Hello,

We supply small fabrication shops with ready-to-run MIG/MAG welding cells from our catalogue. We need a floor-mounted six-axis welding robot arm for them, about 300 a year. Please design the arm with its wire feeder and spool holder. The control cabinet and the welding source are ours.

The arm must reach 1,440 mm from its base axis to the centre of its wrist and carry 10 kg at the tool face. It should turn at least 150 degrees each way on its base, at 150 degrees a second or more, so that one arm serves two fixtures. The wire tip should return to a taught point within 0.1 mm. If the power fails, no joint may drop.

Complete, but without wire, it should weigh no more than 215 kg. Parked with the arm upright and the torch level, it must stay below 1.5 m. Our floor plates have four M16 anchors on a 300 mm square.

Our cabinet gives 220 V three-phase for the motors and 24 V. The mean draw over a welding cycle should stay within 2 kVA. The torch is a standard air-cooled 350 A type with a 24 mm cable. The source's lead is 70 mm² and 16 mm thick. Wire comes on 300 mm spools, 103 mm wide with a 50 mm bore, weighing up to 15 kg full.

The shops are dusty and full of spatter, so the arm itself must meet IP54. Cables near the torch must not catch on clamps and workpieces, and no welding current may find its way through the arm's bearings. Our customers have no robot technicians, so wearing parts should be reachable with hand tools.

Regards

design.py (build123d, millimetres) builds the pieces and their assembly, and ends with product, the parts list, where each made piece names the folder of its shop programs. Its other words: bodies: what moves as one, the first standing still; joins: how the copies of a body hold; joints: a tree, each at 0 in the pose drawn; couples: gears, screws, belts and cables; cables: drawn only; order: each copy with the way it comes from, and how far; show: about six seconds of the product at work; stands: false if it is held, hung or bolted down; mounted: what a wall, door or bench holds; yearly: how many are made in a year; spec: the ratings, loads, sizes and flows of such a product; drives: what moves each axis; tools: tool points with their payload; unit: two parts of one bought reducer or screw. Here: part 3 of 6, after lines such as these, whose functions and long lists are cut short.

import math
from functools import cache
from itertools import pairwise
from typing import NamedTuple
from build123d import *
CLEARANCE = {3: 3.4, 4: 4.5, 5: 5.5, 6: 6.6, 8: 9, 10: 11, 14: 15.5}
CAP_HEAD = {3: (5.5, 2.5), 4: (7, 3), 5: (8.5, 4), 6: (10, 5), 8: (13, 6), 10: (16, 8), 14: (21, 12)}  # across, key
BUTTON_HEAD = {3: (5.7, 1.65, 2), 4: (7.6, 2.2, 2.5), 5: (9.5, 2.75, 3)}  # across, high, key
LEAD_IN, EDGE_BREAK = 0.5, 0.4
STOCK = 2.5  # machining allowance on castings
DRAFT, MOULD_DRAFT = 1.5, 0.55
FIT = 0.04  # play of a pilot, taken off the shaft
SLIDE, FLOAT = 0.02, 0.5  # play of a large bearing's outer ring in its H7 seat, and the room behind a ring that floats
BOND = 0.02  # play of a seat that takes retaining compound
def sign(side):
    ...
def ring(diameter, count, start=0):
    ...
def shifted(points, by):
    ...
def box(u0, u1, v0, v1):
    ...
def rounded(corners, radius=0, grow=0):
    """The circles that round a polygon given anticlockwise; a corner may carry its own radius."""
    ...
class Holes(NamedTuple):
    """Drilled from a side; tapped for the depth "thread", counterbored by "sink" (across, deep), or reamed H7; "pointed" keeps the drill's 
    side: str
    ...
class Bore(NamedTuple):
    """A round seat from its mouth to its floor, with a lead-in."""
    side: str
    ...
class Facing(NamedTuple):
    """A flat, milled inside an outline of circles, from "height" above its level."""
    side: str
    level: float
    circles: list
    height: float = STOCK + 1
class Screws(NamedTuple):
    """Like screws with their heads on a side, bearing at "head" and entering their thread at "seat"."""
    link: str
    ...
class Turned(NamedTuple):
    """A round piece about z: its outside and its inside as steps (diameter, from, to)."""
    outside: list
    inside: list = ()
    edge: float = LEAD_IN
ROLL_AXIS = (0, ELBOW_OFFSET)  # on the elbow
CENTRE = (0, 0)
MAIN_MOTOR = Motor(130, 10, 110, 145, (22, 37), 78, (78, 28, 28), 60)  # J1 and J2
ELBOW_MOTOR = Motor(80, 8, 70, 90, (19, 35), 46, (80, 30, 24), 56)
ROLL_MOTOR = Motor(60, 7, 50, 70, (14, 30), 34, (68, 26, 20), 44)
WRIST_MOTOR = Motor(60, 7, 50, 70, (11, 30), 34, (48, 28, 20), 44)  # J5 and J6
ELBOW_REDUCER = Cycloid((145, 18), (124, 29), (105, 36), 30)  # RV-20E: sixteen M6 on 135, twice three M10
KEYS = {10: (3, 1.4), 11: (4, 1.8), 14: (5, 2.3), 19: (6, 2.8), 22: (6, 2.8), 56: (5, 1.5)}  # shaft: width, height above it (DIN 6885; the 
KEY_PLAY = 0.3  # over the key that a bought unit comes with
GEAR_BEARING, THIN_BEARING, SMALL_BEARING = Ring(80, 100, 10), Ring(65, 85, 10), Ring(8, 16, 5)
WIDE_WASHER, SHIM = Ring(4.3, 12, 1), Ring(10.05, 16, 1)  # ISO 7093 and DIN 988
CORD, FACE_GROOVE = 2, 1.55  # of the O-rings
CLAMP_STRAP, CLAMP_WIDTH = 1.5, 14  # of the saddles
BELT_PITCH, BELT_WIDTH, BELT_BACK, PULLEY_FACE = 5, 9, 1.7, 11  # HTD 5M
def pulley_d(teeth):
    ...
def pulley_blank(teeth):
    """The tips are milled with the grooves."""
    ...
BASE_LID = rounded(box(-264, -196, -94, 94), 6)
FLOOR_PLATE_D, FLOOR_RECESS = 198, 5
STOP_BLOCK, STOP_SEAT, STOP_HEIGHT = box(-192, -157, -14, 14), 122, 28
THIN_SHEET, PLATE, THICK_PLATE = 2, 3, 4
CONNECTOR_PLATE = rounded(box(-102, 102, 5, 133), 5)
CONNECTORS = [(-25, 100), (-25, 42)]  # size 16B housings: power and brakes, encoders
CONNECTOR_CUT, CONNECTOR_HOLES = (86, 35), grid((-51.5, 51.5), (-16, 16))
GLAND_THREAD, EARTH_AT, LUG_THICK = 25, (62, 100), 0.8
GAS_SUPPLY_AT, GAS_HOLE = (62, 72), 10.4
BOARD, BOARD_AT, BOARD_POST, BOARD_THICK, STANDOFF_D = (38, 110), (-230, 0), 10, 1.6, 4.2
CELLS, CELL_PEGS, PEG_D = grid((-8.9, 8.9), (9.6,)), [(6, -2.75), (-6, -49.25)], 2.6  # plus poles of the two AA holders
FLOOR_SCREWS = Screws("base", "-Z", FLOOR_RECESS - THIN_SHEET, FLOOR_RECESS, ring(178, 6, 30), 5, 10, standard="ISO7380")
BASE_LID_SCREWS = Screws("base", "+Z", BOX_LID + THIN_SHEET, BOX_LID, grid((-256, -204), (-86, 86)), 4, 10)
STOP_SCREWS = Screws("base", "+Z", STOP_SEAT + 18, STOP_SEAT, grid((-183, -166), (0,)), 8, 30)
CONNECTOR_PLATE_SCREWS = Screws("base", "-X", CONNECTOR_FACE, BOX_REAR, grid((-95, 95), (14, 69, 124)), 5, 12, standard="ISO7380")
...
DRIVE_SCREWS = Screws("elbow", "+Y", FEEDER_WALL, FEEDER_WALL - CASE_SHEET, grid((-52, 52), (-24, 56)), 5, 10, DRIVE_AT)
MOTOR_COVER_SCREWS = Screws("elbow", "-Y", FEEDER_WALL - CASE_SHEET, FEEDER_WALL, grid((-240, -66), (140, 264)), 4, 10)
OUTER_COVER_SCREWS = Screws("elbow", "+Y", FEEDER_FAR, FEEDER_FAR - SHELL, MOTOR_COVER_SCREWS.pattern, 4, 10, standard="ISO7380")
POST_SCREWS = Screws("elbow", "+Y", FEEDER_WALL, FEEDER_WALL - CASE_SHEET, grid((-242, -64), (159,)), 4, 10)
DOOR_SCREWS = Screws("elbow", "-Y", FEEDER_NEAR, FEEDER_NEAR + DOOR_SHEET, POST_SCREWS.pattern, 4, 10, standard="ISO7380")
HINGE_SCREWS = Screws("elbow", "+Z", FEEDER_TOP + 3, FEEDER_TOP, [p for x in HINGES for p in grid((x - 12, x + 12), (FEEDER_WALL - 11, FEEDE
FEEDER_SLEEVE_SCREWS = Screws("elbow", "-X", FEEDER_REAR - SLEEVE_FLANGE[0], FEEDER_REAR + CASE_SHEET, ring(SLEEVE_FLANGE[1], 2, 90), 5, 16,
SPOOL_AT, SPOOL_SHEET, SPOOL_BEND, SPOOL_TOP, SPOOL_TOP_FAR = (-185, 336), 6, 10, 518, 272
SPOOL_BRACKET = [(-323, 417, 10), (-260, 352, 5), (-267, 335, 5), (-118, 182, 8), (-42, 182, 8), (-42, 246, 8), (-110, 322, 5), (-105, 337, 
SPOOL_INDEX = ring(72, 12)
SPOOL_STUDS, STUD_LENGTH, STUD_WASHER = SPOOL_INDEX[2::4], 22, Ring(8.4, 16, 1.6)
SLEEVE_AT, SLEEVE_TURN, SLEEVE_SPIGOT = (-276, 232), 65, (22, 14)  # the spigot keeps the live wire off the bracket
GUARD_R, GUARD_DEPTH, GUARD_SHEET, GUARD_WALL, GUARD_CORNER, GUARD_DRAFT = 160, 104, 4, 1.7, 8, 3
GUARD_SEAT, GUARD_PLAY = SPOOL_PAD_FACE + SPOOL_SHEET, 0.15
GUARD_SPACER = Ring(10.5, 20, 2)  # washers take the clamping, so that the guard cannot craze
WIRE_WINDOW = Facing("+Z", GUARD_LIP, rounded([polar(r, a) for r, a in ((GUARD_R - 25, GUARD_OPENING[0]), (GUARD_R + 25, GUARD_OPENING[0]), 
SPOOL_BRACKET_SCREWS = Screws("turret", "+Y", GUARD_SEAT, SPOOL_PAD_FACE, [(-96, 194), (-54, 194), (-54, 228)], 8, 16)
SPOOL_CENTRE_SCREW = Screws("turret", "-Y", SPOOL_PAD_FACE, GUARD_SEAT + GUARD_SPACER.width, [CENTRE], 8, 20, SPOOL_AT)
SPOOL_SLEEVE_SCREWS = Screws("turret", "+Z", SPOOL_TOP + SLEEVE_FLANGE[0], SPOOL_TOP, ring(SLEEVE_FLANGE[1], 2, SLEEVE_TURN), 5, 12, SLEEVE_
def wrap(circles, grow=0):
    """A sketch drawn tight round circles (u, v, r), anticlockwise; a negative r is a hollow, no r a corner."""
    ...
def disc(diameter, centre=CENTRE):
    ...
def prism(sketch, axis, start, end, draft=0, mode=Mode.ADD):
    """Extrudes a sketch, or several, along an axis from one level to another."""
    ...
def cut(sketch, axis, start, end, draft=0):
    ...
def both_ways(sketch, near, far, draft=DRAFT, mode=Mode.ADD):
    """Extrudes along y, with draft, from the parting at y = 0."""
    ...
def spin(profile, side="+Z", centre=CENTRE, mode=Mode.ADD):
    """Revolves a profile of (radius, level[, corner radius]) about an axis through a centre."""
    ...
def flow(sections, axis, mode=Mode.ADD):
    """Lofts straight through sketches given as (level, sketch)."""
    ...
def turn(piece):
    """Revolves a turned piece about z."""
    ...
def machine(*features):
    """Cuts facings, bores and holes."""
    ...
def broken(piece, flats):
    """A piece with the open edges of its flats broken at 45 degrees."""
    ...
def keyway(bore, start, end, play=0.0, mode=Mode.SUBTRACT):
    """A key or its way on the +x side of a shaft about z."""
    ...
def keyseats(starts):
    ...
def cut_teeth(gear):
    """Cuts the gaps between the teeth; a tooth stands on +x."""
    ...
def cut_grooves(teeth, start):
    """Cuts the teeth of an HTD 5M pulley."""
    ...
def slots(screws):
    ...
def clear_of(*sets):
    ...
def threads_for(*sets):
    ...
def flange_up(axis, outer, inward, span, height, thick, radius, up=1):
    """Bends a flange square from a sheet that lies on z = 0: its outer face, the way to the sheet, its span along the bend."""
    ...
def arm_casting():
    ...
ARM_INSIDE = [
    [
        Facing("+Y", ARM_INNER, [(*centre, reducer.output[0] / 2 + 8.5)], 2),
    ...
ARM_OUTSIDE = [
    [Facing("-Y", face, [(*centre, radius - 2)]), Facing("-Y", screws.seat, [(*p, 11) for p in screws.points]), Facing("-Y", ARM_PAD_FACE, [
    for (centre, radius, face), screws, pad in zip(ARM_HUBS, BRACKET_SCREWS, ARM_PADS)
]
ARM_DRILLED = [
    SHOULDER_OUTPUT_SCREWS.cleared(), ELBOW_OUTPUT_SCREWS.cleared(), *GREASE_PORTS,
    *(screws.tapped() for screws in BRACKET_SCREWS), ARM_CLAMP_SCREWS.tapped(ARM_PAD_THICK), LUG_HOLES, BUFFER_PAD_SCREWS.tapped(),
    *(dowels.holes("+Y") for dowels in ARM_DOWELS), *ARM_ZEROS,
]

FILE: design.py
def make_lower_arm():
    with BuildPart() as part:
        add(arm_casting())
        machine(ARM_CLAMP_HOLES, *(f for end in ARM_INSIDE + ARM_OUTSIDE for f in end), *ARM_DRILLED)
    return part.part


# ---------------------------------------------------------------- elbow
def strut_body(wall):
    with BuildPart() as part:
        both_ways(wrap(rounded(STRUT, grow=-wall)), STRUT_NEAR + wall, STRUT_FAR - wall)
        fillet([e for face in (part.faces().sort_by(Axis.Y)[k] for k in (0, -1)) for e in face.edges()], STRUT_EDGE - wall)
    return part.part


@cache
def elbow_skin():
    with BuildPart() as part:
        spin([(0, BARREL_REAR - STOCK), (BARREL_R, BARREL_REAR - STOCK), (BARREL_R, BARREL_FRONT, 4), (0, BARREL_FRONT)], "X", ROLL_AXIS)
        with BuildPart():  # the bulge over the J4 motor
            prism(wrap([(ROLL_AXIS[0], ROLL_AXIS[1], BARREL_R - 0.3), BARREL[1]]), "X", BARREL_REAR - STOCK, BARREL_FRONT + 14)
            prism(wrap([(80, 0), (BARREL_FRONT - 8, 0), (BARREL_FRONT - 8, 72), (BARREL_FRONT + 12, 81), (BARREL_FRONT + 9, 170), (80, 170)]), "Z", 100, 300, mode=Mode.INTERSECT)
        prism(disc(SOCKET_WINDOW[1] + 22, SOCKET_WINDOW[0]), "Y", ROLL_MOTOR_AT[0], SOCKET_PAD_FACE, DRAFT)
        add(strut_body(0))
        prism(wrap(SIDE_CAP, 2), "Y", 0, SIDE_CAP_SEAT - STOCK, 1.2)
        prism(disc(2 * ELBOW_BOSS_R + 3), "Y", 0, ELBOW_SEAT - STOCK, DRAFT)
        prism(disc(2 * ELBOW_BOSS_R + 3), "Y", 0, 14, 25)
        prism(wrap(rounded(ELBOW_LUG, 5, 1.5)), "Y", 0, ELBOW_LUG_FACE + 4, DRAFT)
        prism([disc(25, p) for p in BUFFERS], "Y", 0, BUFFER_SEAT - STOCK, DRAFT)
        for x in TOP_PADS:
            both_ways(wrap(rounded(box(x - 11, x + 11, 255, TOP_PAD_LEVEL + STOCK), 2)), -TOP_PAD_HALF, TOP_PAD_HALF)
        both_ways(wrap([ELBOW_EYE, (ELBOW_EYE[0] - 4, -60, 10)]), -5, 5, 3)
    return part.part


@cache
def elbow_room():
    """Belt room, motor room, side room and the hollow of the strut, with their openings."""
    rear, front = BULKHEAD
    with BuildPart() as part:
        with BuildPart():  # the strut, between the J3 boss and the barrel
            add(strut_body(ELBOW_WALL + 1))
            prism(wrap(box(50, 260, -70, 200)), "Y", -50, 60, mode=Mode.INTERSECT)
            cut([disc(2 * ELBOW_BOSS_R + 6), *(disc(26, p) for p in BUFFERS)], "Y", -50, 60)
            prism(wrap(SIDE_CAP, -ELBOW_WALL), "Y", -25, SIDE_CAP_SEAT - 10)
            cut([disc(15, p) for p in SIDE_CAP_SCREWS.points], "Y", -45, SIDE_CAP_SEAT - 10)
            cut(wrap(BARREL, -1), "X", 80, 260)
        with BuildPart():
            prism(wrap(BARREL, -ELBOW_WALL), "X", BARREL_REAR - 5, rear - STOCK)
            cut([disc(13, p) for p in REAR_CAP_SCREWS.points], "X", BARREL_REAR - 5, BARREL_REAR + 18)
        prism(wrap(BARREL, -ELBOW_WALL - 1), "X", front, ROLL_SEAT - 18)
        prism(wrap(rounded(shifted(box(-32.5, 33, -32.5, 32.5), ROLL_MOTOR_AT), 5)), "X", rear - 5, BARREL_FRONT - 4)
        prism(wrap(rounded(shifted(box(20, 42, -8, 8), ROLL_MOTOR_AT), 4)), "X", front + 20, SOCKET_WINDOW[0][0])  # the way of the J4 lead
        prism(disc(THIN_BEARING.outside - 8, ROLL_AXIS), "X", rear - 5, front + 1)
        prism(disc(BULKHEAD_CABLE_HOLE[1], BULKHEAD_CABLE_HOLE[0]), "X", rear - 5, front + 1)
        prism(disc(ROLL_SPIGOT[0] - 2 * STOCK, ROLL_AXIS), "X", ROLL_SEAT - 20, ROLL_SEAT + 5)
        prism(disc(ROLL_FLANGE[0] - 2 * STOCK, ROLL_AXIS), "X", ROLL_SEAT + STOCK, BARREL_FRONT + 1)
        prism(wrap(rounded(box(front + 2, ROLL_SEAT - 20, 112, 245), 10)), "Y", -85, 20)
        prism(disc(ELBOW_REDUCER.spigot[0] - 2 * STOCK), "Y", ELBOW_SEAT - 5, ELBOW_SEAT + ELBOW_REDUCER.spigot[1] - 1.5)
        prism(disc(ELBOW_MOTOR.pilot - 2 * STOCK), "Y", ELBOW_SEAT, ELBOW_MOTOR_SEAT + STOCK + 1)
        prism(disc(ELBOW_MOTOR_POCKET), "Y", ELBOW_MOTOR_SEAT + STOCK, STRUT_FAR + 1)
        prism(disc(STRUT_CABLE_HOLE[1], STRUT_CABLE_HOLE[0]), "Y", 30, STRUT_FAR + 1)
        prism(wrap(rounded(ELBOW_LUG_POCKET, 6)), "Y", STRUT_NEAR + STRUT_EDGE, ELBOW_LUG_FACE + 4 + ELBOW_WALL, DRAFT)
    return part.part


@cache
def elbow_casting():
    with BuildPart() as part:
        add(elbow_skin())
        add(elbow_room(), mode=Mode.SUBTRACT)
    return part.part


ELBOW_WELL = ELBOW_SEAT + ELBOW_REDUCER.spigot[1] + 1
ELBOW_NEAR = [
    Facing("-Y", SIDE_CAP_SEAT, [(u, v, r + 14) for u, v, r in SIDE_CAP]),
    Facing("-Y", ELBOW_SEAT, [(0, 0, 90)]),
    *(Facing("-Y", BUFFER_SEAT, [(*p, 11.5)], 5) for p in BUFFERS),
    *(Bore("-Y", p, BUFFER_SPIGOT[0], BUFFER_SEAT, BUFFER_SCREWS.seat) for p in BUFFERS),
    Bore("-Y", CENTRE, ELBOW_REDUCER.spigot[0], ELBOW_SEAT, ELBOW_WELL),
    Bore("-Y", CENTRE, ELBOW_MOTOR.pilot, ELBOW_WELL, ELBOW_MOTOR_SEAT + STOCK + 1, 0),
    ELBOW_CASE_SCREWS.tapped(),
    BUFFER_SCREWS.tapped(),
    SIDE_CAP_SCREWS.tapped(),
]
ELBOW_FAR = [
    Facing("+Y", ELBOW_MOTOR_SEAT, [(0, 0, ELBOW_MOTOR_POCKET / 2 - 1)]),
    Bore("+Y", CENTRE, ELBOW_MOTOR.pilot, ELBOW_MOTOR_SEAT, ELBOW_MOTOR_SEAT - 2, 1),
    Bore("+Y", *SOCKET_WINDOW, SOCKET_PAD_FACE, ROLL_MOTOR_AT[0] + 32, 0),
]
ELBOW_FRONT = [
    Bore("+X", ROLL_AXIS, ROLL_FLANGE[0] + 1, BARREL_FRONT, ROLL_SEAT),
    Bore("+X", ROLL_AXIS, ROLL_SPIGOT[0], ROLL_SEAT, ROLL_SEAT - 19),
    ROLL_CASE_SCREWS.tapped(),
]
ELBOW_REAR = [
    Facing("-X", BARREL_REAR, [(0, 200, 92), (110, 200, 70)]),
    Facing("-X", ROLL_BEARING_SCREWS.seat, [(*ROLL_AXIS, 56)], STOCK + 1.5),
    Facing("-X", BULKHEAD[0], rounded(shifted(ROLL_PLATE, ROLL_MOTOR_AT), 4.5, 1)),
    Bore("-X", ROLL_AXIS, THIN_BEARING.outside + SLIDE, ROLL_BEARING_SCREWS.seat, BULKHEAD[0] + THIN_BEARING.width),
    REAR_CAP_SCREWS.tapped(),
    ROLL_BEARING_SCREWS.tapped(),
]
ELBOW_ABOVE = [
    Facing("+Z", TOP_PAD_LEVEL, rounded(box(120, 240, -62, 62), 11)),
    Facing("+Z", DECK_LEVEL, rounded(box(-80, DECK[1][0], -62, 62), 11)),
    SHELF_SCREWS.tapped()._replace(points=SHELF_SCREWS.points + CABLE_BRACKET_SCREWS.points),
    TOP_PAD_HOLES,
]
ELBOW_EDGES = [*ELBOW_NEAR[:2], ELBOW_REAR[0], ELBOW_ABOVE[0]]  # where a hand meets them
ELBOW_DRILLED = [ELBOW_MOTOR_SCREWS.tapped(), ELBOW_VENT, ROLL_PLATE_SCREWS.tapped(BULKHEAD[1] - BULKHEAD[0]), Holes("-Y", -5, [ELBOW_EYE[:2]], 8, 10, True), *ELBOW_ZEROS]


@cache
def elbow_milled():
    with BuildPart() as part:
        add(elbow_casting())
        machine(*ELBOW_NEAR, *ELBOW_FAR, *ELBOW_FRONT, *ELBOW_REAR, *ELBOW_ABOVE, *ELBOW_DRILLED)
    return part.part


def make_elbow_housing():
    return broken(elbow_milled(), ELBOW_EDGES)


# ---------------------------------------------------------------- cast covers
class Cover(NamedTuple):
    """A dished cover on the seat of its screws; "ring" holds a gland ring to its crown."""
    outline: list
    shape: list
    screws: Screws
    ring: Screws = None
    sockets: tuple = ()

    def level(self, height):
        return self.screws.seat + sign(self.screws.side) * height


SIDE_CAP_COVER = Cover(SIDE_CAP, SIDE_CAP_SHAPE, SIDE_CAP_SCREWS, SIDE_RING_SCREWS)

REAR_CAP_COVER = Cover(BARREL, REAR_CAP_SHAPE, REAR_CAP_SCREWS, REAR_RING_SCREWS, (Holes("-X", REAR_RING_SEAT, [REAR_PLUG_AT], PLUG_THREAD, 9, True, 9), Holes("-X", REAR_RING_SEAT, [REAR_GAS_AT], GAS_HOLE, CAP_WALL + 1, True)))
NEAR_COVER, FAR_COVER = (Cover(PRONG, COVER_SHAPE, COVER_SCREWS[side]) for side in ("-Y", "+Y"))
COVER_STOCK = 1.5


def cover_skin(cover):
    with BuildPart() as part:
        shape = [(-COVER_STOCK, 0.1), *cover.shape[1:]]
        flow([(cover.level(height), wrap(cover.outline, grow)) for height, grow in shape], cover.screws.side)
    return part.part


def cover_room(cover):
    side, top = cover.screws.side, cover.shape[-1][0] - CAP_WALL
    with BuildPart() as part:
        shape = [(-COVER_STOCK - 1, -CAP_WALL), *((height - CAP_WALL * 0.7, grow - CAP_WALL * 0.9) for height, grow in cover.shape[1:-1]), (top, cover.shape[-1][1] - 1.5)]
        flow([(cover.level(height), wrap(cover.outline, grow)) for height, grow in shape], side)
        cut([disc(13, p) for p in cover.screws.points], side, cover.level(-5), cover.level(top))
        if cover.ring:
            cut(disc(66, cover.ring.centre), side, cover.level(top - 3), cover.level(top + 1))
    return part.part


def cover_cuts(cover):
    """What is machined from the inside, and from the outside."""
    side, crown = cover.screws.side, cover.shape[-1][0]
    back = ("-" if sign(side) > 0 else "+") + side[1]
    inside = [Facing(back, cover.level(0), [(u, v, r + 12) for u, v, r in cover.outline], COVER_STOCK + 1)]
    outside = [cover.screws.cleared(crown - cover.screws.grip), *cover.sockets]
    if cover.ring:
        outside += [Bore(side, cover.ring.centre, round(GLAND_RING.outside[0][0]), cover.level(crown), cover.level(crown - 8), 0), cover.ring.tapped(CAP_WALL + 3)]
    return inside, outside


def cover_casting(cover):
    with BuildPart() as part:
        add(cover_skin(cover))
        add(cover_room(cover), mode=Mode.SUBTRACT)
    return part.part


def finished_cover(cover):
    with BuildPart() as part:
        add(cover_casting(cover))
        for cuts in cover_cuts(cover):
            machine(*cuts)
    return part.part


def make_elbow_side_cover():
    return finished_cover(SIDE_CAP_COVER)


def make_elbow_rear_cover():
    return finished_cover(REAR_CAP_COVER)


def make_near_forearm_cover():
    return finished_cover(NEAR_COVER)


def make_far_forearm_cover():
    return finished_cover(FAR_COVER)


# ---------------------------------------------------------------- forearm
@cache
def forearm_skin():
    with BuildPart() as part:
        both_ways(wrap(PRONG, 1.7), -PRONG_FACE - STOCK, PRONG_FACE + STOCK, 1.2)
        rear = ROOT_REAR - STOCK - 0.5
        spin([(0, rear), (ROOT_R, rear), (ROOT_R, -386, 8), (50, -356), (0, -356)], "X")
        for out in (-1, 1):
            cut(wrap([(rear, 0), (rear + 1.5, out * 80), (rear, out * 80)]), "Z", -80, 80)
        both_ways(wrap(rounded(CHIN, 5)), -CHIN_HALF, CHIN_HALF)
        both_ways(wrap(CHIN_RIB, 1.5), -CHIN_HALF - 6, CHIN_HALF + 6, 1.2)
    return part.part


@cache
def fork_room():
    """The gap of the fork, the motor room and the motors' windows."""
    with BuildPart() as part:
        prism(wrap(rounded([(ROOT_INSIDE, -95), (80, -95), (80, ROOF_UNDER), (-362, ROOF_UNDER, 14), (ROOT_INSIDE, 46, 8)])), "Y", -FORK_GAP, FORK_GAP)
        prism(wrap(rounded([(ROOF_END, -FORK_GAP, ROOF_CORNER), (80, -FORK_GAP), (80, FORK_GAP), (ROOF_END, FORK_GAP, ROOF_CORNER)])), "Z", ROOF_UNDER, 100)
        step, back = FORK_RELIEF
        prism(wrap(rounded([(step - 3, FORK_GAP - 1), (80, FORK_GAP - 1), (80, back), (step, back, 4)])), "Z", -95, 100)
        for side, screws in BELLY_SCREWS.items():
            cut([disc(BELLY_PAD_D, p) for p in screws.points], "Y", sign(side) * (FORK_GAP + 1), sign(side) * BELLY_SEAT)
        for side, at in WRIST_MOTORS.items():
            prism(wrap(rounded(shifted(box(-33, 33, -32, 31), at), 5)), "Y", sign(side) * (FORK_GAP - 1), sign(side) * (TRAY_CAST + 1))
        cut(disc(ROOT_PAD_D), "X", ROOT_INSIDE, ROOT_INSIDE + STOCK, DRAFT)
        prism(disc(ROLL_BORE), "X", ROOT_REAR - 5, ROOT_INSIDE + STOCK + 1)
        prism(disc(BEND_SPIGOT[0] - 2 * STOCK), "Y", -PRONG_FACE, PRONG_FACE)
    return part.part


@cache
def tray_room(side):
    """The open tray of a prong, less the cover's bosses and the seat at its tip."""
    out = sign(side)
    with BuildPart() as part:
        prism(wrap(PRONG, -FOREARM_WALL + 0.5), "Y", out * TRAY_CAST, out * (PRONG_FACE + 5))
        cut([disc(11, p) for p in COVER_SCREWS[side].points], "Y", out * TRAY_FLOOR, out * (PRONG_FACE + 5))
        cut(disc(104), "Y", out * TRAY_FLOOR, PRONG_BOSSES[side])
        webs = [wrap([(x, z, 5), (0.8 * x, 0.8 * z, 5)]) for x, z in COVER_SCREWS[side].points if math.hypot(x, z) < 70]  # the seat feeds the two bosses beside it
        cut(webs, "Y", out * TRAY_FLOOR, PRONG_BOSSES[side])
        if out > 0:
            cut(wrap(box(FORK_RELIEF[0] - 9, 0, -80, 80)), "Y", TRAY_FLOOR, FORK_RELIEF[1] + 6)
    return part.part


@cache
def forearm_casting():
    with BuildPart() as part:
        add(forearm_skin())
        prism(wrap(ROOF_PAD), "Z", ROOF_UNDER + 1, ROOF_PAD_TOP, 5)
        add([fork_room(), tray_room("-Y"), tray_room("+Y")], mode=Mode.SUBTRACT)
    return part.part


def tray_cuts(side):
    out, at = sign(side), WRIST_MOTORS[side]
    return [
        Facing(side, out * PRONG_FACE, [(u, v, r + 12) for u, v, r in PRONG]),
        Facing(side, out * TRAY_FLOOR, rounded(shifted([(-34, -54), (34, -54), (34, -14), (50, -6), (50, 16), (34, 24), (34, 31), (-34, 31)], at), 5.5), TRAY_STOCK + 0.5),
        COVER_SCREWS[side].tapped(),
        WRIST_PLATE_SCREWS[side].tapped(TRAY_FLOOR - FORK_GAP),
        BELLY_SCREWS[side].cleared()._replace(level=out * TRAY_CAST, depth=TRAY_CAST - BELLY_SEAT, sink=(9, TRAY_CAST - abs(BELLY_SCREWS[side].head))),
    ]


FOREARM_NEAR = [
    *tray_cuts("-Y"),
    Facing("-Y", BEND_SEAT, [(0, 0, BEND_FLANGE[0] / 2 + 1.5)]),
    Bore("-Y", CENTRE, BEND_SPIGOT[0], BEND_SEAT, -FORK_GAP + 1),
    BEND_CASE_SCREWS.tapped(-BEND_SEAT - FORK_GAP),
]
FOREARM_FAR = [
    *tray_cuts("+Y"),
    Facing("+Y", TRAY_FLOOR, rounded(shifted(IDLER_PLATE, IDLER_AT), 4, 2.5), TRAY_STOCK + 0.5),
    Bore("+Y", CENTRE, THIN_BEARING.outside + SLIDE, PRONG_BOSSES["+Y"], TRUNNION_BEARING_LEVEL - FLOAT),
    Bore("+Y", CENTRE, THIN_BEARING.outside - 6, TRUNNION_BEARING_LEVEL - FLOAT, FORK_RELIEF[1] - 1, 0),
    IDLER_PLATE_SCREWS.tapped(TRAY_FLOOR - FORK_GAP),
]
FOREARM_ROOT = [
    Facing("-X", ROOT_REAR, [(0, 0, 90)], STOCK + 1.5),
    Bore("-X", CENTRE, ROLL_OUTPUT[0], ROOT_REAR, ROOT_SEAT),
    Bore("-X", CENTRE, round(ROLL_LINER.outside[1][0]), ROOT_SEAT, ROOT_SEAT + 3),
    ROLL_OUTPUT_SCREWS.cleared()._replace(side="-X", level=ROOT_SEAT),
    Bore("-X", CENTRE, ROOT_BORE, ROOT_SEAT, ROOT_INSIDE + STOCK + 1, 0),
    Facing("+X", ROOT_INSIDE, [(0, 0, ROOT_PAD_D / 2 + 0.5)]),
]
FOREARM_DRILLED = [ROLL_DOWEL.holes("-X"), *FOREARM_ZEROS]


def make_forearm():
    with BuildPart() as part:
        add(forearm_casting())
        machine(*FOREARM_NEAR, *FOREARM_FAR, *FOREARM_ROOT, *FOREARM_DRILLED)
    return part.part


# ---------------------------------------------------------------- wrist body
@cache
def wrist_skin():
    with BuildPart() as part:
        spin(WRIST_SHAPE, "X")
        near, far = NEAR_CHEEK - 2, FAR_CHEEK + 2
        spin([(0, near - 1), (CHEEK_R, near), (CHEEK_R + 1.2, 0), (CHEEK_R, far), (0, far + 1)], "Y")
        front = WRIST_FRONT + STOCK
        for out in (-1, 1):
            cut(wrap([(front, 0), (front - 1.3, out * 60), (front, out * 60)]), "Z", -60, 60)
    return part.part


@cache
def wrist_room():
    """The slot and the bore that the torch cable runs through."""
    with BuildPart() as part:
        prism(wrap(rounded(WRIST_SLOT, 10)), "Z", -60, 60)
        flow([(x, wrap(rounded(corners, radius))) for x, corners, radius in BELL_MOUTH], "X")
        prism(disc(THROAT), "X", BELL_MOUTH[1][0] + 6, WRIST_FRONT + 5)
    return part.part


@cache
def wrist_casting():
    with BuildPart() as part:
        add(wrist_skin())
        add(wrist_room(), mode=Mode.SUBTRACT)
    return part.part


WRIST_FLAT = rounded(box(-62, 78, -62, 62), 11)
WRIST_FACE = [
    Facing("+X", WRIST_FRONT, [(0, 0, 70)]),
    Bore("+X", CENTRE, round(SEAT_RING.outside[0][0]), WRIST_FRONT, WRIST_FRONT - 2.5),
    Bore("+X", CENTRE, round(OUTPUT_GEAR.tip + 2), WRIST_FRONT - 2.5, GEAR_FLOOR, 0),
    Bore("+X", CENTRE, SEAL_SLEEVE.outside + BOND, GEAR_FLOOR, SLEEVE_LEVEL, 0.3),
    Bore("+X", PINION_AT, SHAFT_SEAT, WRIST_FRONT, PINION_BEARINGS[0], 0.3),
    Bore("+X", PINION_AT, MITRE_HUB + 2, PINION_BEARINGS[0], 20, 0),
    *(Bore("+X", p, WIDE_WASHER.outside + 1, WRIST_FRONT, PINION_BEARING_SCREWS.seat, 0) for p in PINION_BEARING_SCREWS.points),
    RING_SCREWS.tapped(),
    PINION_BEARING_SCREWS.tapped(),
]
WRIST_NEAR = [
    Facing("-Y", NEAR_CHEEK, WRIST_FLAT, 9.5),
    Bore("-Y", CENTRE, BEND_BODY[0] + 3, NEAR_CHEEK, BEND_FACE - 2, 0),
    Bore("-Y", CENTRE, BEND_OUTPUT[0], BEND_FACE - 2, BEND_FACE),
]
WRIST_FAR = [
    Facing("+Y", FAR_CHEEK, WRIST_FLAT),
    Bore("+Y", CENTRE, CHAMBER_D, FAR_CHEEK, CHAMBER_FLOOR),
    Bore("+Y", CENTRE, CHAMBER_HATCH, CHAMBER_FLOOR, WRIST_SLOT[2][1] - 1, 0),
    TRUNNION_SCREWS.tapped(),
    BEND_OUTPUT_SCREWS.cleared(WRIST_SLOT[0][1] - BEND_OUTPUT_SCREWS.head),
]
WRIST_DRILLED = [*WRIST_GREASE_PORTS, BEND_DOWEL.holes("-Y"), WRIST_ZERO]


def make_wrist_body():
    with BuildPart() as part:
        add(wrist_casting())
        machine(*WRIST_NEAR, *WRIST_FAR, *WRIST_FACE, *WRIST_DRILLED)
    return part.part


# ---------------------------------------------------------------- sheet pieces, each flat on z = 0
def plate(outline, thick, openings=()):
    with BuildPart() as part:
        prism(outline, "Z", 0, thick)
        if openings:
            cut(list(openings), "Z", 0, thick)
    return part.part


def make_floor_plate():
    return plate(disc(FLOOR_PLATE_D), THIN_SHEET, clear_of(FLOOR_SCREWS))


def make_base_lid():
    return plate(wrap(BASE_LID), THIN_SHEET, clear_of(BASE_LID_SCREWS) + [disc(STANDOFF_D, p) for p in BOARD_SCREWS.points])


def make_connector_plate():
    wide, high = CONNECTOR_CUT
    windows = [wrap(rounded(shifted(box(-wide / 2, wide / 2, -high / 2, high / 2), at), 3)) for at in CONNECTORS]
    return plate(wrap(CONNECTOR_PLATE), THICK_PLATE, [*windows, disc(GAS_HOLE, GAS_SUPPLY_AT), *clear_of(CONNECTOR_PLATE_SCREWS), *threads_for(CONNECTOR_SCREWS, EARTH_SCREW)])


LID_CREST, LID_DROP = RIM_CREST - SLOPE_PLAY * math.sqrt(2), TOP_RIM - REAR_RIM


def make_turret_lid():
    """Two bends follow the slope of the motor room's rim, on which it lies all round."""
    t, back = THIN_SHEET, THIN_SHEET * math.tan(math.pi / 8)
    front, foot = RIM_FRONT - 0.5, LID_CREST - LID_DROP
    under = [(-220, -LID_DROP), (foot, -LID_DROP, 2 * t), (LID_CREST, 0, t), (front, 0)]
    over = [(front, t), (LID_CREST - back, t, 2 * t), (foot - back, t - LID_DROP, t), (-220, t - LID_DROP)]
    with BuildPart() as part:
        prism(wrap(rounded(under + over)), "Y", -100, 200)
        prism(wrap(rounded(MOTOR_ROOM, 2, TURRET_WALL - 0.5)), "Z", -LID_DROP, t, mode=Mode.INTERSECT)
        cut(clear_of(TOP_LID_SCREWS, REAR_LID_SCREWS), "Z", -LID_DROP, t)
    return part.part


def make_turret_side_cover():
    return plate(wrap(rounded(SIDE_BOX, 3, 0.5)), PLATE, clear_of(SIDE_COVER_SCREWS, TURRET_PLUG_SCREWS, COVER_CLAMP_SCREWS))


def make_gland_plate():
    return plate(wrap(GLAND_PLATE), THIN_SHEET, [disc(GLAND_THREAD + 0.4, GLAND_AT), *clear_of(GLAND_PLATE_SCREWS)])


def make_conduit_bracket():
    holes = [disc(SWIVEL_BUSH.outside[0][0] + 0.3), *(disc(CLEARANCE[5], p) for p in shifted(BRACKET_SCREWS[0].pattern, (0, BRACKET_REACH)))]
    return plate(wrap(rounded(BRACKET, 3)), BRACKET_THICK, holes)


SWIVEL_HOLES = [*LARGE_CLAMP_SCREWS[0].pattern, CENTRE]


def make_swivel_plate():
    return plate(wrap([(*p, CLAMP_WIDTH / 2 + 1) for p in SWIVEL_HOLES[:2]]), SWIVEL_THICK, [disc(5, p) for p in SWIVEL_HOLES])


def make_roll_motor_plate():
    return plate(wrap(rounded(ROLL_PLATE, 4)), PLATE, [disc(ROLL_MOTOR.pilot + 0.3), *slots(ROLL_PLATE_SCREWS), *clear_of(ROLL_MOTOR_SCREWS.own("+Z", 0))])


def make_wrist_motor_plate():
    return plate(wrap(rounded(WRIST_PLATE, 4)), PLATE, [disc(WRIST_MOTOR.pilot + 0.3), *slots(WRIST_PLATE_SCREWS["-Y"]), *clear_of(WRIST_MOTOR_SCREWS["-Y"].own("+Z", 0))])


IDLER_SINK = 9.2  # takes an M4 countersunk head


def make_idler_plate():
    with BuildPart() as part:
        add(plate(wrap(rounded(IDLER_PLATE, 4)), THICK_PLATE, [disc(CLEARANCE[4]), *slots(IDLER_PLATE_SCREWS)]))
        spin([(0, THICK_PLATE), (0, THICK_PLATE - IDLER_SINK / 2), (IDLER_SINK / 2, THICK_PLATE)], mode=Mode.SUBTRACT)
    return part.part


SHELF_RAILS = [("Y", y, -int(math.copysign(1, y)), (SHELF[0][0], SHELF_RAIL_END - 8), SHELF_RAIL + 2, SHELF_THICK, SHELF_THICK) for y in (SHELF_NEAR, SHELF_FAR)]


def make_feeder_shelf():
    with BuildPart() as part:
        prism(wrap(SHELF), "Z", 0, SHELF_THICK)
        for rail in SHELF_RAILS:
            flange_up(*rail)
        cut([wrap(box(SHELF_RAIL_END - 8, SHELF_RAIL_END, *span)) for span in ((SHELF_NEAR, SHELF_NEAR + 11), (SHELF_FAR - 11, SHELF_FAR))], "Z", 0, SHELF_THICK)
        cut([disc(CLEARANCE[5], p) for p in SHELF_HOLES], "Y", SHELF_NEAR, SHELF_FAR)
        cut(clear_of(SHELF_SCREWS, CABLE_BRACKET_SCREWS, INSULATOR_SCREWS), "Z", 0, SHELF_THICK)
    return part.part


CABLE_BRACKET_FOOT = ("Y", CABLE_BRACKET[0][1], 1, (CABLE_BRACKET[0][0], CABLE_BRACKET[1][0]), 36, BRACKET_THICK, BRACKET_THICK)


def make_cable_bracket():
    """Stands on the shelf, and reaches round the feeder's gas inlet and gland to the welding cable."""
    foot = CABLE_BRACKET[0][1]
    with BuildPart() as part:
        prism(wrap(rounded([(u, v, 0 if v == foot else 4) for u, v in CABLE_BRACKET])), "Z", 0, BRACKET_THICK)
        flange_up(*CABLE_BRACKET_FOOT)
        cut(threads_for(CABLE_CLAMP_SCREWS), "Z", 0, BRACKET_THICK)
        cut([disc(CLEARANCE[8], (y, x - OUTLET_SHOULDER + BRACKET_THICK)) for x, y in CABLE_BRACKET_SCREWS.points], "Y", foot, foot + BRACKET_THICK)
    return part.part


FRAME_NEAR, FRAME_HEIGHT = FEEDER_NEAR + DOOR_SHEET + 0.3, FEEDER_TOP - FEEDER_FLOOR - DOOR_SHEET - 0.3
FRAME_WALLS = [
    ("Y", FEEDER_WALL, -1, (FEEDER_REAR + 4.5, FEEDER_FRONT - 4.5), FRAME_HEIGHT, CASE_SHEET, CASE_SHEET),
    *(("X", x, inward, (FRAME_NEAR, FEEDER_WALL - 4.5), FRAME_HEIGHT, CASE_SHEET, CASE_SHEET) for x, inward in ((FEEDER_REAR, 1), (FEEDER_FRONT, -1))),
]


FRAME_OPENINGS = [
    (OUTLET_HOLE, ROLL_AXIS), (PLUG_THREAD + 0.4, FEEDER_PLUG), (PLUG_THREAD + 0.4, FEEDER_GLAND), (GAS_HOLE, GAS_INLET), (GAS_HOLE, GAS_OUTLET),
    (SENSOR_THREAD + 0.4, SENSOR_PLUG), *((BLANK_HOLE, p) for p in FEEDER_BLANKS),
]


def make_feeder_frame():
    low = lambda points: shifted(points, (0, -FEEDER_FLOOR))
    holes = lambda *sets: [disc(CLEARANCE[s.size], p) for s in sets for p in low(s.points)]
    with BuildPart() as part:
        prism(wrap(box(FEEDER_REAR, FEEDER_FRONT, FRAME_NEAR, FEEDER_WALL)), "Z", 0, CASE_SHEET)
        cut([wrap(box(x, x + 4.5, FEEDER_WALL - 4.5, FEEDER_WALL)) for x in (FEEDER_REAR, FEEDER_FRONT - 4.5)], "Z", 0, CASE_SHEET)
        for wall in FRAME_WALLS:
            flange_up(*wall)
        prism(wrap(rounded([(FRAME_NEAR, -1), (40, -1), (40, FRAME_HEIGHT), (FRAME_NEAR, FRAME_HEIGHT, DOOR_RADIUS)])), "X", FEEDER_REAR, FEEDER_FRONT, mode=Mode.INTERSECT)
        cut(clear_of(FEEDER_SCREWS), "Z", 0, CASE_SHEET)
        cut([disc(DRIVE_HOLE, low([DRIVE_AT])[0]), *holes(DRIVE_SCREWS, MOTOR_COVER_SCREWS, POST_SCREWS)], "Y", FEEDER_WALL - CASE_SHEET, FEEDER_WALL)
        cut([disc(14, low([ROLL_AXIS])[0]), *holes(FEEDER_SLEEVE_SCREWS)], "X", FEEDER_REAR, FEEDER_REAR + CASE_SHEET)
        cut([disc(d, *low([p])) for d, p in FRAME_OPENINGS], "X", FEEDER_FRONT - CASE_SHEET, FEEDER_FRONT)
    return part.part


DOOR_TOP = ("Y", FEEDER_TOP, -1, (FEEDER_REAR, FEEDER_FRONT), FEEDER_WALL - FEEDER_NEAR - 0.5, DOOR_SHEET, DOOR_RADIUS, -1)
DOOR_HINGE_HOLES = [(x, FEEDER_NEAR + DOOR_SHEET - y) for x, y in HINGE_SCREWS.points + DOOR_TOP_SCREW.points if y < FEEDER_WALL]


def make_feeder_door():
    length, width, height = LOUVRE
    with BuildPart() as part:
        prism(wrap(box(FEEDER_REAR, FEEDER_FRONT, FEEDER_FLOOR, FEEDER_TOP)), "Z", 0, DOOR_SHEET)
        flange_up(*DOOR_TOP)
        for level, mode in ((DOOR_SHEET, Mode.ADD), (0, Mode.SUBTRACT)):
            hoods = []
            for x, y in LOUVRES:
                lip = [(x - length / 2, level), (x + length / 2, level), (x + length / 2 - height, level + height), (x - length / 2 + height, level + height)]
                with BuildPart(mode=Mode.PRIVATE) as hood:
                    prism(wrap(lip), "Y", y - width / 2, y + width / 2)
                    prism(wrap([(y - width / 2, level), (y + width / 2, level), (y - width / 2, level + height)]), "X", x - length, x + length, mode=Mode.INTERSECT)
                hoods.append(hood.part)
            add(hoods, mode=mode)
        cut(clear_of(DOOR_SCREWS), "Z", 0, DOOR_SHEET)
        cut([disc(CLEARANCE[3], p) for p in DOOR_HINGE_HOLES], "Y", FEEDER_TOP - DOOR_SHEET, FEEDER_TOP)
    return part.part


SPOOL_FLANGE = ("Y", SPOOL_TOP, -1, (SPOOL_BRACKET[-1][0], SPOOL_BRACKET[-2][0]), SPOOL_TOP_FAR - SPOOL_PAD_FACE, SPOOL_SHEET, SPOOL_BEND, -1)
SPOOL_FLANGE_TIP = SPOOL_SHEET - SPOOL_FLANGE[4]

SPOOL_BRACKET_EDGES = [
    *(Facing(side, level, rounded(SPOOL_BRACKET, grow=5)) for side, level in (("+Z", SPOOL_SHEET), ("-Z", 0), ("-Z", SPOOL_FLANGE_TIP))),
    *(Facing(side, x, rounded(box(SPOOL_TOP - SPOOL_SHEET - SPOOL_BEND, SPOOL_TOP + 1, SPOOL_FLANGE_TIP + 1, SPOOL_SHEET))) for side, x in zip(("-X", "+X"), SPOOL_FLANGE[3])),
]
SPOOL_INDEX_HOLES = Holes("+Z", SPOOL_SHEET, shifted([p for p in SPOOL_INDEX if p not in SPOOL_STUDS], SPOOL_AT), 6, SPOOL_SHEET, True, lead=EDGE_BREAK)


@cache
def spool_bracket_bent():
    top = lambda points: [(x, GUARD_SEAT - y) for x, y in points]
    with BuildPart() as part:
        prism(wrap(rounded(SPOOL_BRACKET)), "Z", 0, SPOOL_SHEET)
        flange_up(*SPOOL_FLANGE)
        index = [disc(CLEARANCE[8] if p in SPOOL_STUDS else SPOOL_INDEX_HOLES.d, *shifted([p], SPOOL_AT)) for p in SPOOL_INDEX]
        cut(index + clear_of(SPOOL_BRACKET_SCREWS, SPOOL_CENTRE_SCREW), "Z", 0, SPOOL_SHEET)
        cut([disc(SLEEVE_SPIGOT[0] + 0.5, top([SLEEVE_AT])[0]), *(disc(SPOOL_SLEEVE_SCREWS.size, p) for p in top(SPOOL_SLEEVE_SCREWS.points))], "Y", SPOOL_TOP - SPOOL_SHEET, SPOOL_TOP)
    return part.part


def make_spool_bracket():
    with BuildPart() as part:
        add(broken(spool_bracket_bent(), SPOOL_BRACKET_EDGES))
        machine(SPOOL_INDEX_HOLES)
    return part.part


# ---------------------------------------------------------------- turned pieces, about z
def turned_piece(piece, *features):
    with BuildPart() as part:
        turn(piece)
        machine(*features)
    return part.part


def make_cable_tube():
    return turned_piece(CABLE_TUBE)


def make_end_washer():
    return turned_piece(END_WASHER)


def make_stop_pin():
    return turned_piece(STOP_PIN)


def lead_notches(piece):
    """Where the wrist leads pass the front end of a piece."""
    end = piece.outside[-1][2]
    return [Facing("+Z", piece.inside[-1][1], circles, end - piece.inside[-1][1]) for circles in LEAD_NOTCHES]


def make_roll_liner():
    return turned_piece(ROLL_LINER, *lead_notches(ROLL_LINER))


def make_lead_collar():
    return turned_piece(LEAD_COLLAR, *lead_notches(LEAD_COLLAR))


def make_guide_tube():
    return turned_piece(GUIDE_TUBE)


def make_swivel_bush():
    return turned_piece(SWIVEL_BUSH)


def make_bearing_sleeve():
    return turned_piece(BEARING_SLEEVE)


def make_long_spacer():
    return turned_piece(LONG_SPACER)


def axial(piece, size, thread):
    """A tapped hole in the middle of each end."""
    ends = (("+Z", piece.outside[-1][2]), ("-Z", piece.outside[0][1]))
    return [Holes(side, level, [CENTRE], size, thread + 1.5, thread=thread) for side, level in ends]


INSULATOR_HOLES, IDLER_AXLE_HOLES = axial(INSULATOR, 5, 12), axial(IDLER_AXLE, 4, 9)


def make_insulator():
    return turned_piece(INSULATOR, *INSULATOR_HOLES)


def make_idler_axle():
    return turned_piece(IDLER_AXLE, *IDLER_AXLE_HOLES)


GLAND_RING_HOLES = [SIDE_RING_SCREWS.own("+Z", 2).cleared(3)]
TRUNNION_HOLES = [TRUNNION_SCREWS.own("+Z", TRUNNION_SCREWS.grip).cleared(3)]
CHAMBER_CAP_SEATS = [Bore("+Z", CENTRE, SMALL_SEAT, CHAMBER_CAP.outside[-1][2], CHAMBER_FLOOR, 0.3), Bore("+Z", CENTRE, 12, CHAMBER_FLOOR, CHAMBER_FLOOR - 1, 0)]
SEAT_RING_HOLES = [RING_SCREWS._replace(head=RING_SEAM).own("+Z", RING_SEAM).cleared(), CAP_RING_SCREWS.own("+Z", RING_FRONT).tapped(RING_SEAM - WRIST_FRONT)]
CAP_RING_HOLES = [CAP_RING_SCREWS._replace(pattern=RING_SCREWS.pattern + CAP_RING_SCREWS.pattern).own("+Z", RING_FRONT).cleared()]
TOOL_FLANGE_HOLES = [FLANGE_SCREWS._replace(seat=TOOL_FLANGE.outside[0][1]).own("+Z", FLANGE_SCREWS.head).cleared(), TORCH_SCREWS.own("+Z", TORCH_SCREWS.head).tapped(9)]
TORCH_MOUNT_HOLES = [TORCH_SCREWS.own("+Z", TORCH_SCREWS.head).cleared(), Holes("-X", -33, [(0, z) for z in TORCH_SET_SCREWS], 4, 9, True, 9)]
CENTRE_GEAR_HOLES = [CENTRE_GEAR_SCREWS.own("+Z", CENTRE_GEAR_SCREWS.head - GEAR_LEVEL).cleared()]
OUTPUT_GEAR_HOLES = [FLANGE_SCREWS.own("+Z", FLANGE_SCREWS.head).tapped()]
TOOL_FLANGE_PIN_HOLES, TORCH_PIN_HOLE = [TORCH_DOWEL.own("+Z", FLANGE_FACE), FLANGE_ZERO], TORCH_DOWEL.own("-Z", FLANGE_FACE)


def make_gland_ring():
    return turned_piece(GLAND_RING, *GLAND_RING_HOLES)


def make_trunnion():
    return turned_piece(TRUNNION, *TRUNNION_HOLES)


def make_seat_ring():
    return turned_piece(SEAT_RING, *SEAT_RING_HOLES)


def make_cap_ring():
    return turned_piece(CAP_RING, *CAP_RING_HOLES, CAP_RING_ZERO)


def make_tool_flange():
    return turned_piece(TOOL_FLANGE, *TOOL_FLANGE_HOLES, *TOOL_FLANGE_PIN_HOLES)


def make_torch_mount():
    """Insulates the torch from the wrist, so that no welding current finds its way through the bearings."""
    return turned_piece(TORCH_MOUNT, *TORCH_MOUNT_HOLES, TORCH_PIN_HOLE)


def make_chamber_cap():
    return turned_piece(CHAMBER_CAP, *CHAMBER_CAP_SEATS)


def make_centre_gear():
    with BuildPart() as part:
        turn(CENTRE_GEAR_BLANK)
        cut_teeth(CENTRE_GEAR)
        machine(*CENTRE_GEAR_HOLES)
    return part.part


def make_waist_pinion():
    with BuildPart() as part:
        turn(WAIST_PINION_BLANK)
        cut_teeth(WAIST_PINION)
        keyway(MAIN_MOTOR.shaft[0], 0, WAIST_PINION_BLANK.outside[-1][2])
    return part.part


def make_output_gear():
    with BuildPart() as part:
        turn(OUTPUT_GEAR_BLANK)
        cut_teeth(OUTPUT_GEAR)
        machine(*OUTPUT_GEAR_HOLES)
    return part.part


PINION_KEYS, MITRE_KEYS = [1.5], [MITRE_COLLAR + 2, MITRE_SHAFT_END - KEY_LENGTH - 1.5]
PINION_END_HOLE, MITRE_END_HOLE = axial(PINION_SHAFT, 4, 10)[1], axial(MITRE_SHAFT, 4, 10)[0]


def make_twist_pinion():
    with BuildPart() as part:
        turn(PINION_SHAFT)
        cut_teeth(TWIST_PINION)
        machine(*keyseats(PINION_KEYS), PINION_END_HOLE)
    return part.part


def make_mitre_shaft():
    return turned_piece(MITRE_SHAFT, *keyseats(MITRE_KEYS), MITRE_END_HOLE)


def make_hollow_shaft():
    with BuildPart() as part:
        turn(HOLLOW_SHAFT)
        cut_grooves(ROLL_PULLEYS[1], 0)
        keyway(ROLL_HUB[0], 0, HOLLOW_SHAFT.outside[-1][2])
    return part.part


def make_idler_pulley():
    with BuildPart() as part:
        turn(IDLER_PULLEY)
        cut_grooves(TWIST_PULLEYS[1], 0)
        cut_grooves(TWIST_PULLEYS[2], OUTER_BELT - INNER_BELT)
    return part.part


class Pulley(NamedTuple):
    """Teeth from z = 0, then a flange and a hub, keyed on +x. A set screw bears on the key, unless the shaft's end screw clamps a nose to a bearing."""
    teeth: int
    bore: float
    hub: float
    hub_end: float
    nose: float = 0

    @property
    def blank(self):
        nose = [(self.bore + 4.5, -self.nose, 0)] if self.nose else []
        steps = [(pulley_blank(self.teeth), 0, PULLEY_FACE), (pulley_d(self.teeth) + 5, PULLEY_FACE, PULLEY_FACE + 1), (self.hub, PULLEY_FACE + 1, self.hub_end)]
        return Turned(nose + steps, [(self.bore, -self.nose, self.hub_end)], 0.3)

    @property
    def key_top(self):
        return self.bore / 2 + KEYS[self.bore][1] - KEY_PLAY

    @property
    def set_screws(self):
        wall = (self.hub - self.bore) / 2 + 0.5
        return [] if self.nose else [Holes("+X", self.hub / 2, [(0, self.hub_end - 3.5)], 4, wall, True, wall)]


ROLL_MOTOR_PULLEY = Pulley(ROLL_PULLEYS[0], ROLL_MOTOR.shaft[0], 30, 20)
BEND_MOTOR_PULLEY, BEND_PULLEY = Pulley(BEND_PULLEYS[0], WRIST_MOTOR.shaft[0], 26, 24), Pulley(BEND_PULLEYS[1], SHAFT_D, 24, 19)
TWIST_MOTOR_PULLEY, TWIST_PULLEY = Pulley(TWIST_PULLEYS[0], WRIST_MOTOR.shaft[0], 26, 20), Pulley(TWIST_PULLEYS[3], SHAFT_D, 24, MITRE_SHAFT_END + 0.5 - OUTER_BELT, 3)


def pulley(size):
    with BuildPart() as part:
        turn(size.blank)
        cut_grooves(size.teeth, 0)
        keyway(*size.blank.inside[0])
        machine(*size.set_screws)
    return part.part


def make_roll_motor_pulley():
    return pulley(ROLL_MOTOR_PULLEY)


def make_bend_motor_pulley():
    return pulley(BEND_MOTOR_PULLEY)


def make_bend_pulley():
    return pulley(BEND_PULLEY)


def make_twist_motor_pulley():
    return pulley(TWIST_MOTOR_PULLEY)


def make_twist_pulley():
    return pulley(TWIST_PULLEY)


# ---------------------------------------------------------------- milled, formed and moulded pieces, and the board
STOP_BLOCK_HOLES = STOP_SCREWS.own("+Z", STOP_SCREWS.grip).cleared(STOP_HEIGHT - STOP_SCREWS.grip)
STOP_DOWEL_HOLE = STOP_DOWELS.own("-Z", 0)._replace(points=STOP_DOWELS.points[:1])
STOP_DOWEL_SLOT = Facing("-Z", STOP_DOWEL_HOLE.depth, shifted([(0, end * STOP_SLOT_TRAVEL / 2, (STOP_DOWELS.d + FIT) / 2) for end in (-1, 1)], STOP_DOWELS.points[1]), STOP_DOWEL_HOLE.depth)


def make_waist_stop():
    with BuildPart() as part:
        prism(wrap(rounded(STOP_BLOCK, 3)), "Z", 0, STOP_HEIGHT)
        machine(STOP_BLOCK_HOLES, STOP_DOWEL_HOLE, STOP_DOWEL_SLOT)
    return part.part


def guard_profile(inset, depth=GUARD_DEPTH):
    rim = GUARD_R + depth * math.tan(math.radians(GUARD_DRAFT))
    return [(0, inset), (GUARD_R - inset, inset, GUARD_CORNER - inset), (rim - inset, depth), (0, depth)]


GUARD_HOLES = Holes("-Z", 0, [*SPOOL_STUDS, CENTRE], GUARD_SPACER.outside + 0.2, GUARD_WALL, True)


def guard_shell():
    with BuildPart() as part:
        spin(guard_profile(0))
        spin(guard_profile(GUARD_WALL), mode=Mode.SUBTRACT)
    return part.part


def make_spool_guard():
    with BuildPart() as part:
        add(guard_shell())
        machine(GUARD_HOLES, WIRE_WINDOW)
    return part.part


INSERTS = {3: (4, 4), 4: (5, 6)}  # thread: outside, length
BELLY_HOLES = [Holes(side, sign(side) * BELLY_HALF, screws.points, INSERTS[4][0], 7, True) for side, screws in BELLY_SCREWS.items()]
HINGE_HOLES = Holes("+Z", FEEDER_TOP, [p for p in HINGE_SCREWS.points if p[1] > FEEDER_WALL], INSERTS[3][0], 5, True)


def belly_body(wall, corner=0):
    """The tray of the belly cover below its rim, less a wall."""
    (rear, _), (front, _) = BELLY[0], BELLY[-1]
    with BuildPart() as part:
        prism(wrap(rounded(box(rear + wall, front - wall, wall - BELLY_HALF, BELLY_HALF - wall), corner)), "Z", BELLY_RIM, -80, MOULD_DRAFT)
        prism(wrap(rounded([(rear - 10, BELLY[0][1] - 1.5), *BELLY[1:-1], (front + 20, BELLY[-1][1]), (front + 20, 20), (rear - 10, 20)], 8, -wall)), "Y", -FORK_GAP, FORK_GAP, mode=Mode.INTERSECT)
        low = part.edges().filter_by(lambda e: e.bounding_box().max.Z < BELLY_RIM - 1)
        fillet(low.filter_by(lambda e: abs(e.center().Y) > 1 or not rear + 10 < e.center().X < front - 10), BELLY_ROUND - wall)
    return part.part


def belly_front():
    """The wall that stands up from the tray to the forearm's roof."""
    front = BELLY[-1][0]
    with BuildPart() as part:
        prism(wrap(box(front - BELLY_WALL, front, -BELLY_HALF, BELLY_HALF)), "Z", BELLY_RIM, ROOF_UNDER - 1, MOULD_DRAFT)
    return part.part


@cache
def belly_moulding():
    front = BELLY[-1][0]
    with BuildPart() as part:
        add(belly_body(0))
        add(belly_body(BELLY_WALL, BELLY_CORNER), mode=Mode.SUBTRACT)
        cut(wrap(BELLY_NOTCH), "Y", -FORK_GAP, FORK_GAP)
        add(belly_front())
        with BuildPart():  # ribs that take the inserts
            prism([wrap(box(x - 5, x + 5, *sorted((out * (BELLY_HALF - 6), out * FORK_GAP)))) for x, _ in BELLY_SCREWS["+Y"].points for out in (1, -1)], "Z", -50, BELLY_RIM, MOULD_DRAFT)
            add(belly_body(1), mode=Mode.INTERSECT)
        cut(disc(*BELLY_CABLE_HOLE), "X", front - BELLY_WALL - 1, front + 1)
    return part.part


def make_belly_cover():
    """Closes the forearm's motor room from below and in front."""
    with BuildPart() as part:
        add(belly_moulding())
        machine(*BELLY_HOLES)
    return part.part


def make_belly_seal():
    """Foam tape all round the belly cover, drawn free."""
    front, half = BELLY[-1][0], FORK_GAP + BELLY_SEAL_SQUEEZE
    with BuildPart() as part:
        prism(wrap(BELLY_SEAL), "Y", -half, half)
        cut(wrap(box(front - 10, front + 10, 3 - BELLY_HALF, BELLY_HALF - 3)), "Z", -40, ROOF_UNDER - 4)
        add([belly_body(0), belly_front()], mode=Mode.SUBTRACT)
    return part.part


def motor_cover_body(wall):
    with BuildPart() as part:
        prism(wrap(rounded(box(FEEDER_REAR, FEEDER_FRONT, FEEDER_FLOOR, FEEDER_TOP), 8, -wall)), "Y", FEEDER_WALL, FEEDER_FAR - wall, MOULD_DRAFT)
        fillet(part.faces().sort_by(Axis.Y)[-1].edges(), 6 - wall)
    return part.part


@cache
def motor_cover_moulding():
    with BuildPart() as part:
        add(motor_cover_body(0))
        add(motor_cover_body(SHELL), mode=Mode.SUBTRACT)
        with BuildPart():  # pads that take the hinges' inserts
            prism([wrap(box(x - 5, x + 5, FEEDER_TOP - 5.2, FEEDER_TOP)) for x, _ in HINGE_HOLES.points], "Y", FEEDER_FAR - 1, FEEDER_WALL, MOULD_DRAFT)
            add(motor_cover_body(1), mode=Mode.INTERSECT)
        cut(clear_of(OUTER_COVER_SCREWS), "Y", FEEDER_FAR - SHELL - 1, FEEDER_FAR)
    return part.part


def make_feeder_motor_cover():
    with BuildPart() as part:
        add(motor_cover_moulding())
        machine(HINGE_HOLES)
    return part.part


def make_battery_board():
    wide, long = BOARD
    pegs = [disc(PEG_D, p) for cell in CELLS for p in shifted(CELL_PEGS, cell)]
    return plate(wrap(rounded(box(-wide / 2, wide / 2, -long / 2, long / 2), 2)), BOARD_THICK, [disc(3.2, p) for p in BOARD_SCREWS.pattern] + pegs)


# ---------------------------------------------------------------- bought units, drawn to their outside sizes
GAP = 0.05  # between the fixed and the moving part of a unit


def hexagon(across_flats):
    return wrap(ring(across_flats / math.cos(math.radians(30)), 6))


def revolved(profile, *features):
    with BuildPart() as part:
        spin(profile)
        machine(*features)
    return part.part


def sleeve(bore, outside, start, end):
    return [(bore / 2, start), (outside / 2, start), (outside / 2, end), (bore / 2, end)]


@cache
def make_screw(standard, size, length):
    r = size / 2
    shank = [(0, -length), (r - 0.4, -length), (r, -length + 0.4)]
    with BuildPart() as part:
        if standard == "ISO4762":
            head, key = CAP_HEAD[size]
            top = size
            spin([*shank, (r, 0), (head / 2, 0), (head / 2, size * 0.9), (head / 2 - size * 0.1, size), (0, size)])
        elif standard == "ISO7380":
            head, top, key = BUTTON_HEAD[size]
            spin([*shank, (r, 0), (head / 2, 0), (head / 2, top * 0.15), (head * 0.42, top * 0.5), (head / 4, top), (0, top)])
        elif standard == "ISO10642":
            top, key = 0, BUTTON_HEAD[size][2]
            spin([*shank, (r, -0.62 * size), (1.12 * size, 0), (0, 0)])
        else:
            top, key = 0, size / 2
            spin([*shank, (r, 0), (0, 0)])
        cut(hexagon(key), "Z", top, top - size * 0.4)
    return part.part


@cache
def make_nut(size, across_flats, height):
    with BuildPart() as part:
        prism(hexagon(across_flats), "Z", 0, height)
        cut(disc(size), "Z", 0, height)
    return part.part


def make_ring(bore, outside, start, end):
    return revolved(sleeve(bore, outside, start, end))


def make_insert(size):
    outside, length = INSERTS[size]
    return make_ring(size, outside, -length, 0)


@cache
def make_o_ring(bore, cord=CORD):
    with BuildPart() as part:
        Torus((bore + cord) / 2, cord / 2)
    return part.part


def make_fill_plug():
    with BuildPart() as part:
        spin([(0, -8), (4.5, -8), (5, -7.5), (5, 0), (7.5, 0), (7.5, 3, 0.5), (0, 3)])
        cut(hexagon(5), "Z", 3, -2)
    return part.part


def make_dowel(d):
    return turned_piece(Turned([(d, 0, 2 * d)], [], d / 10))
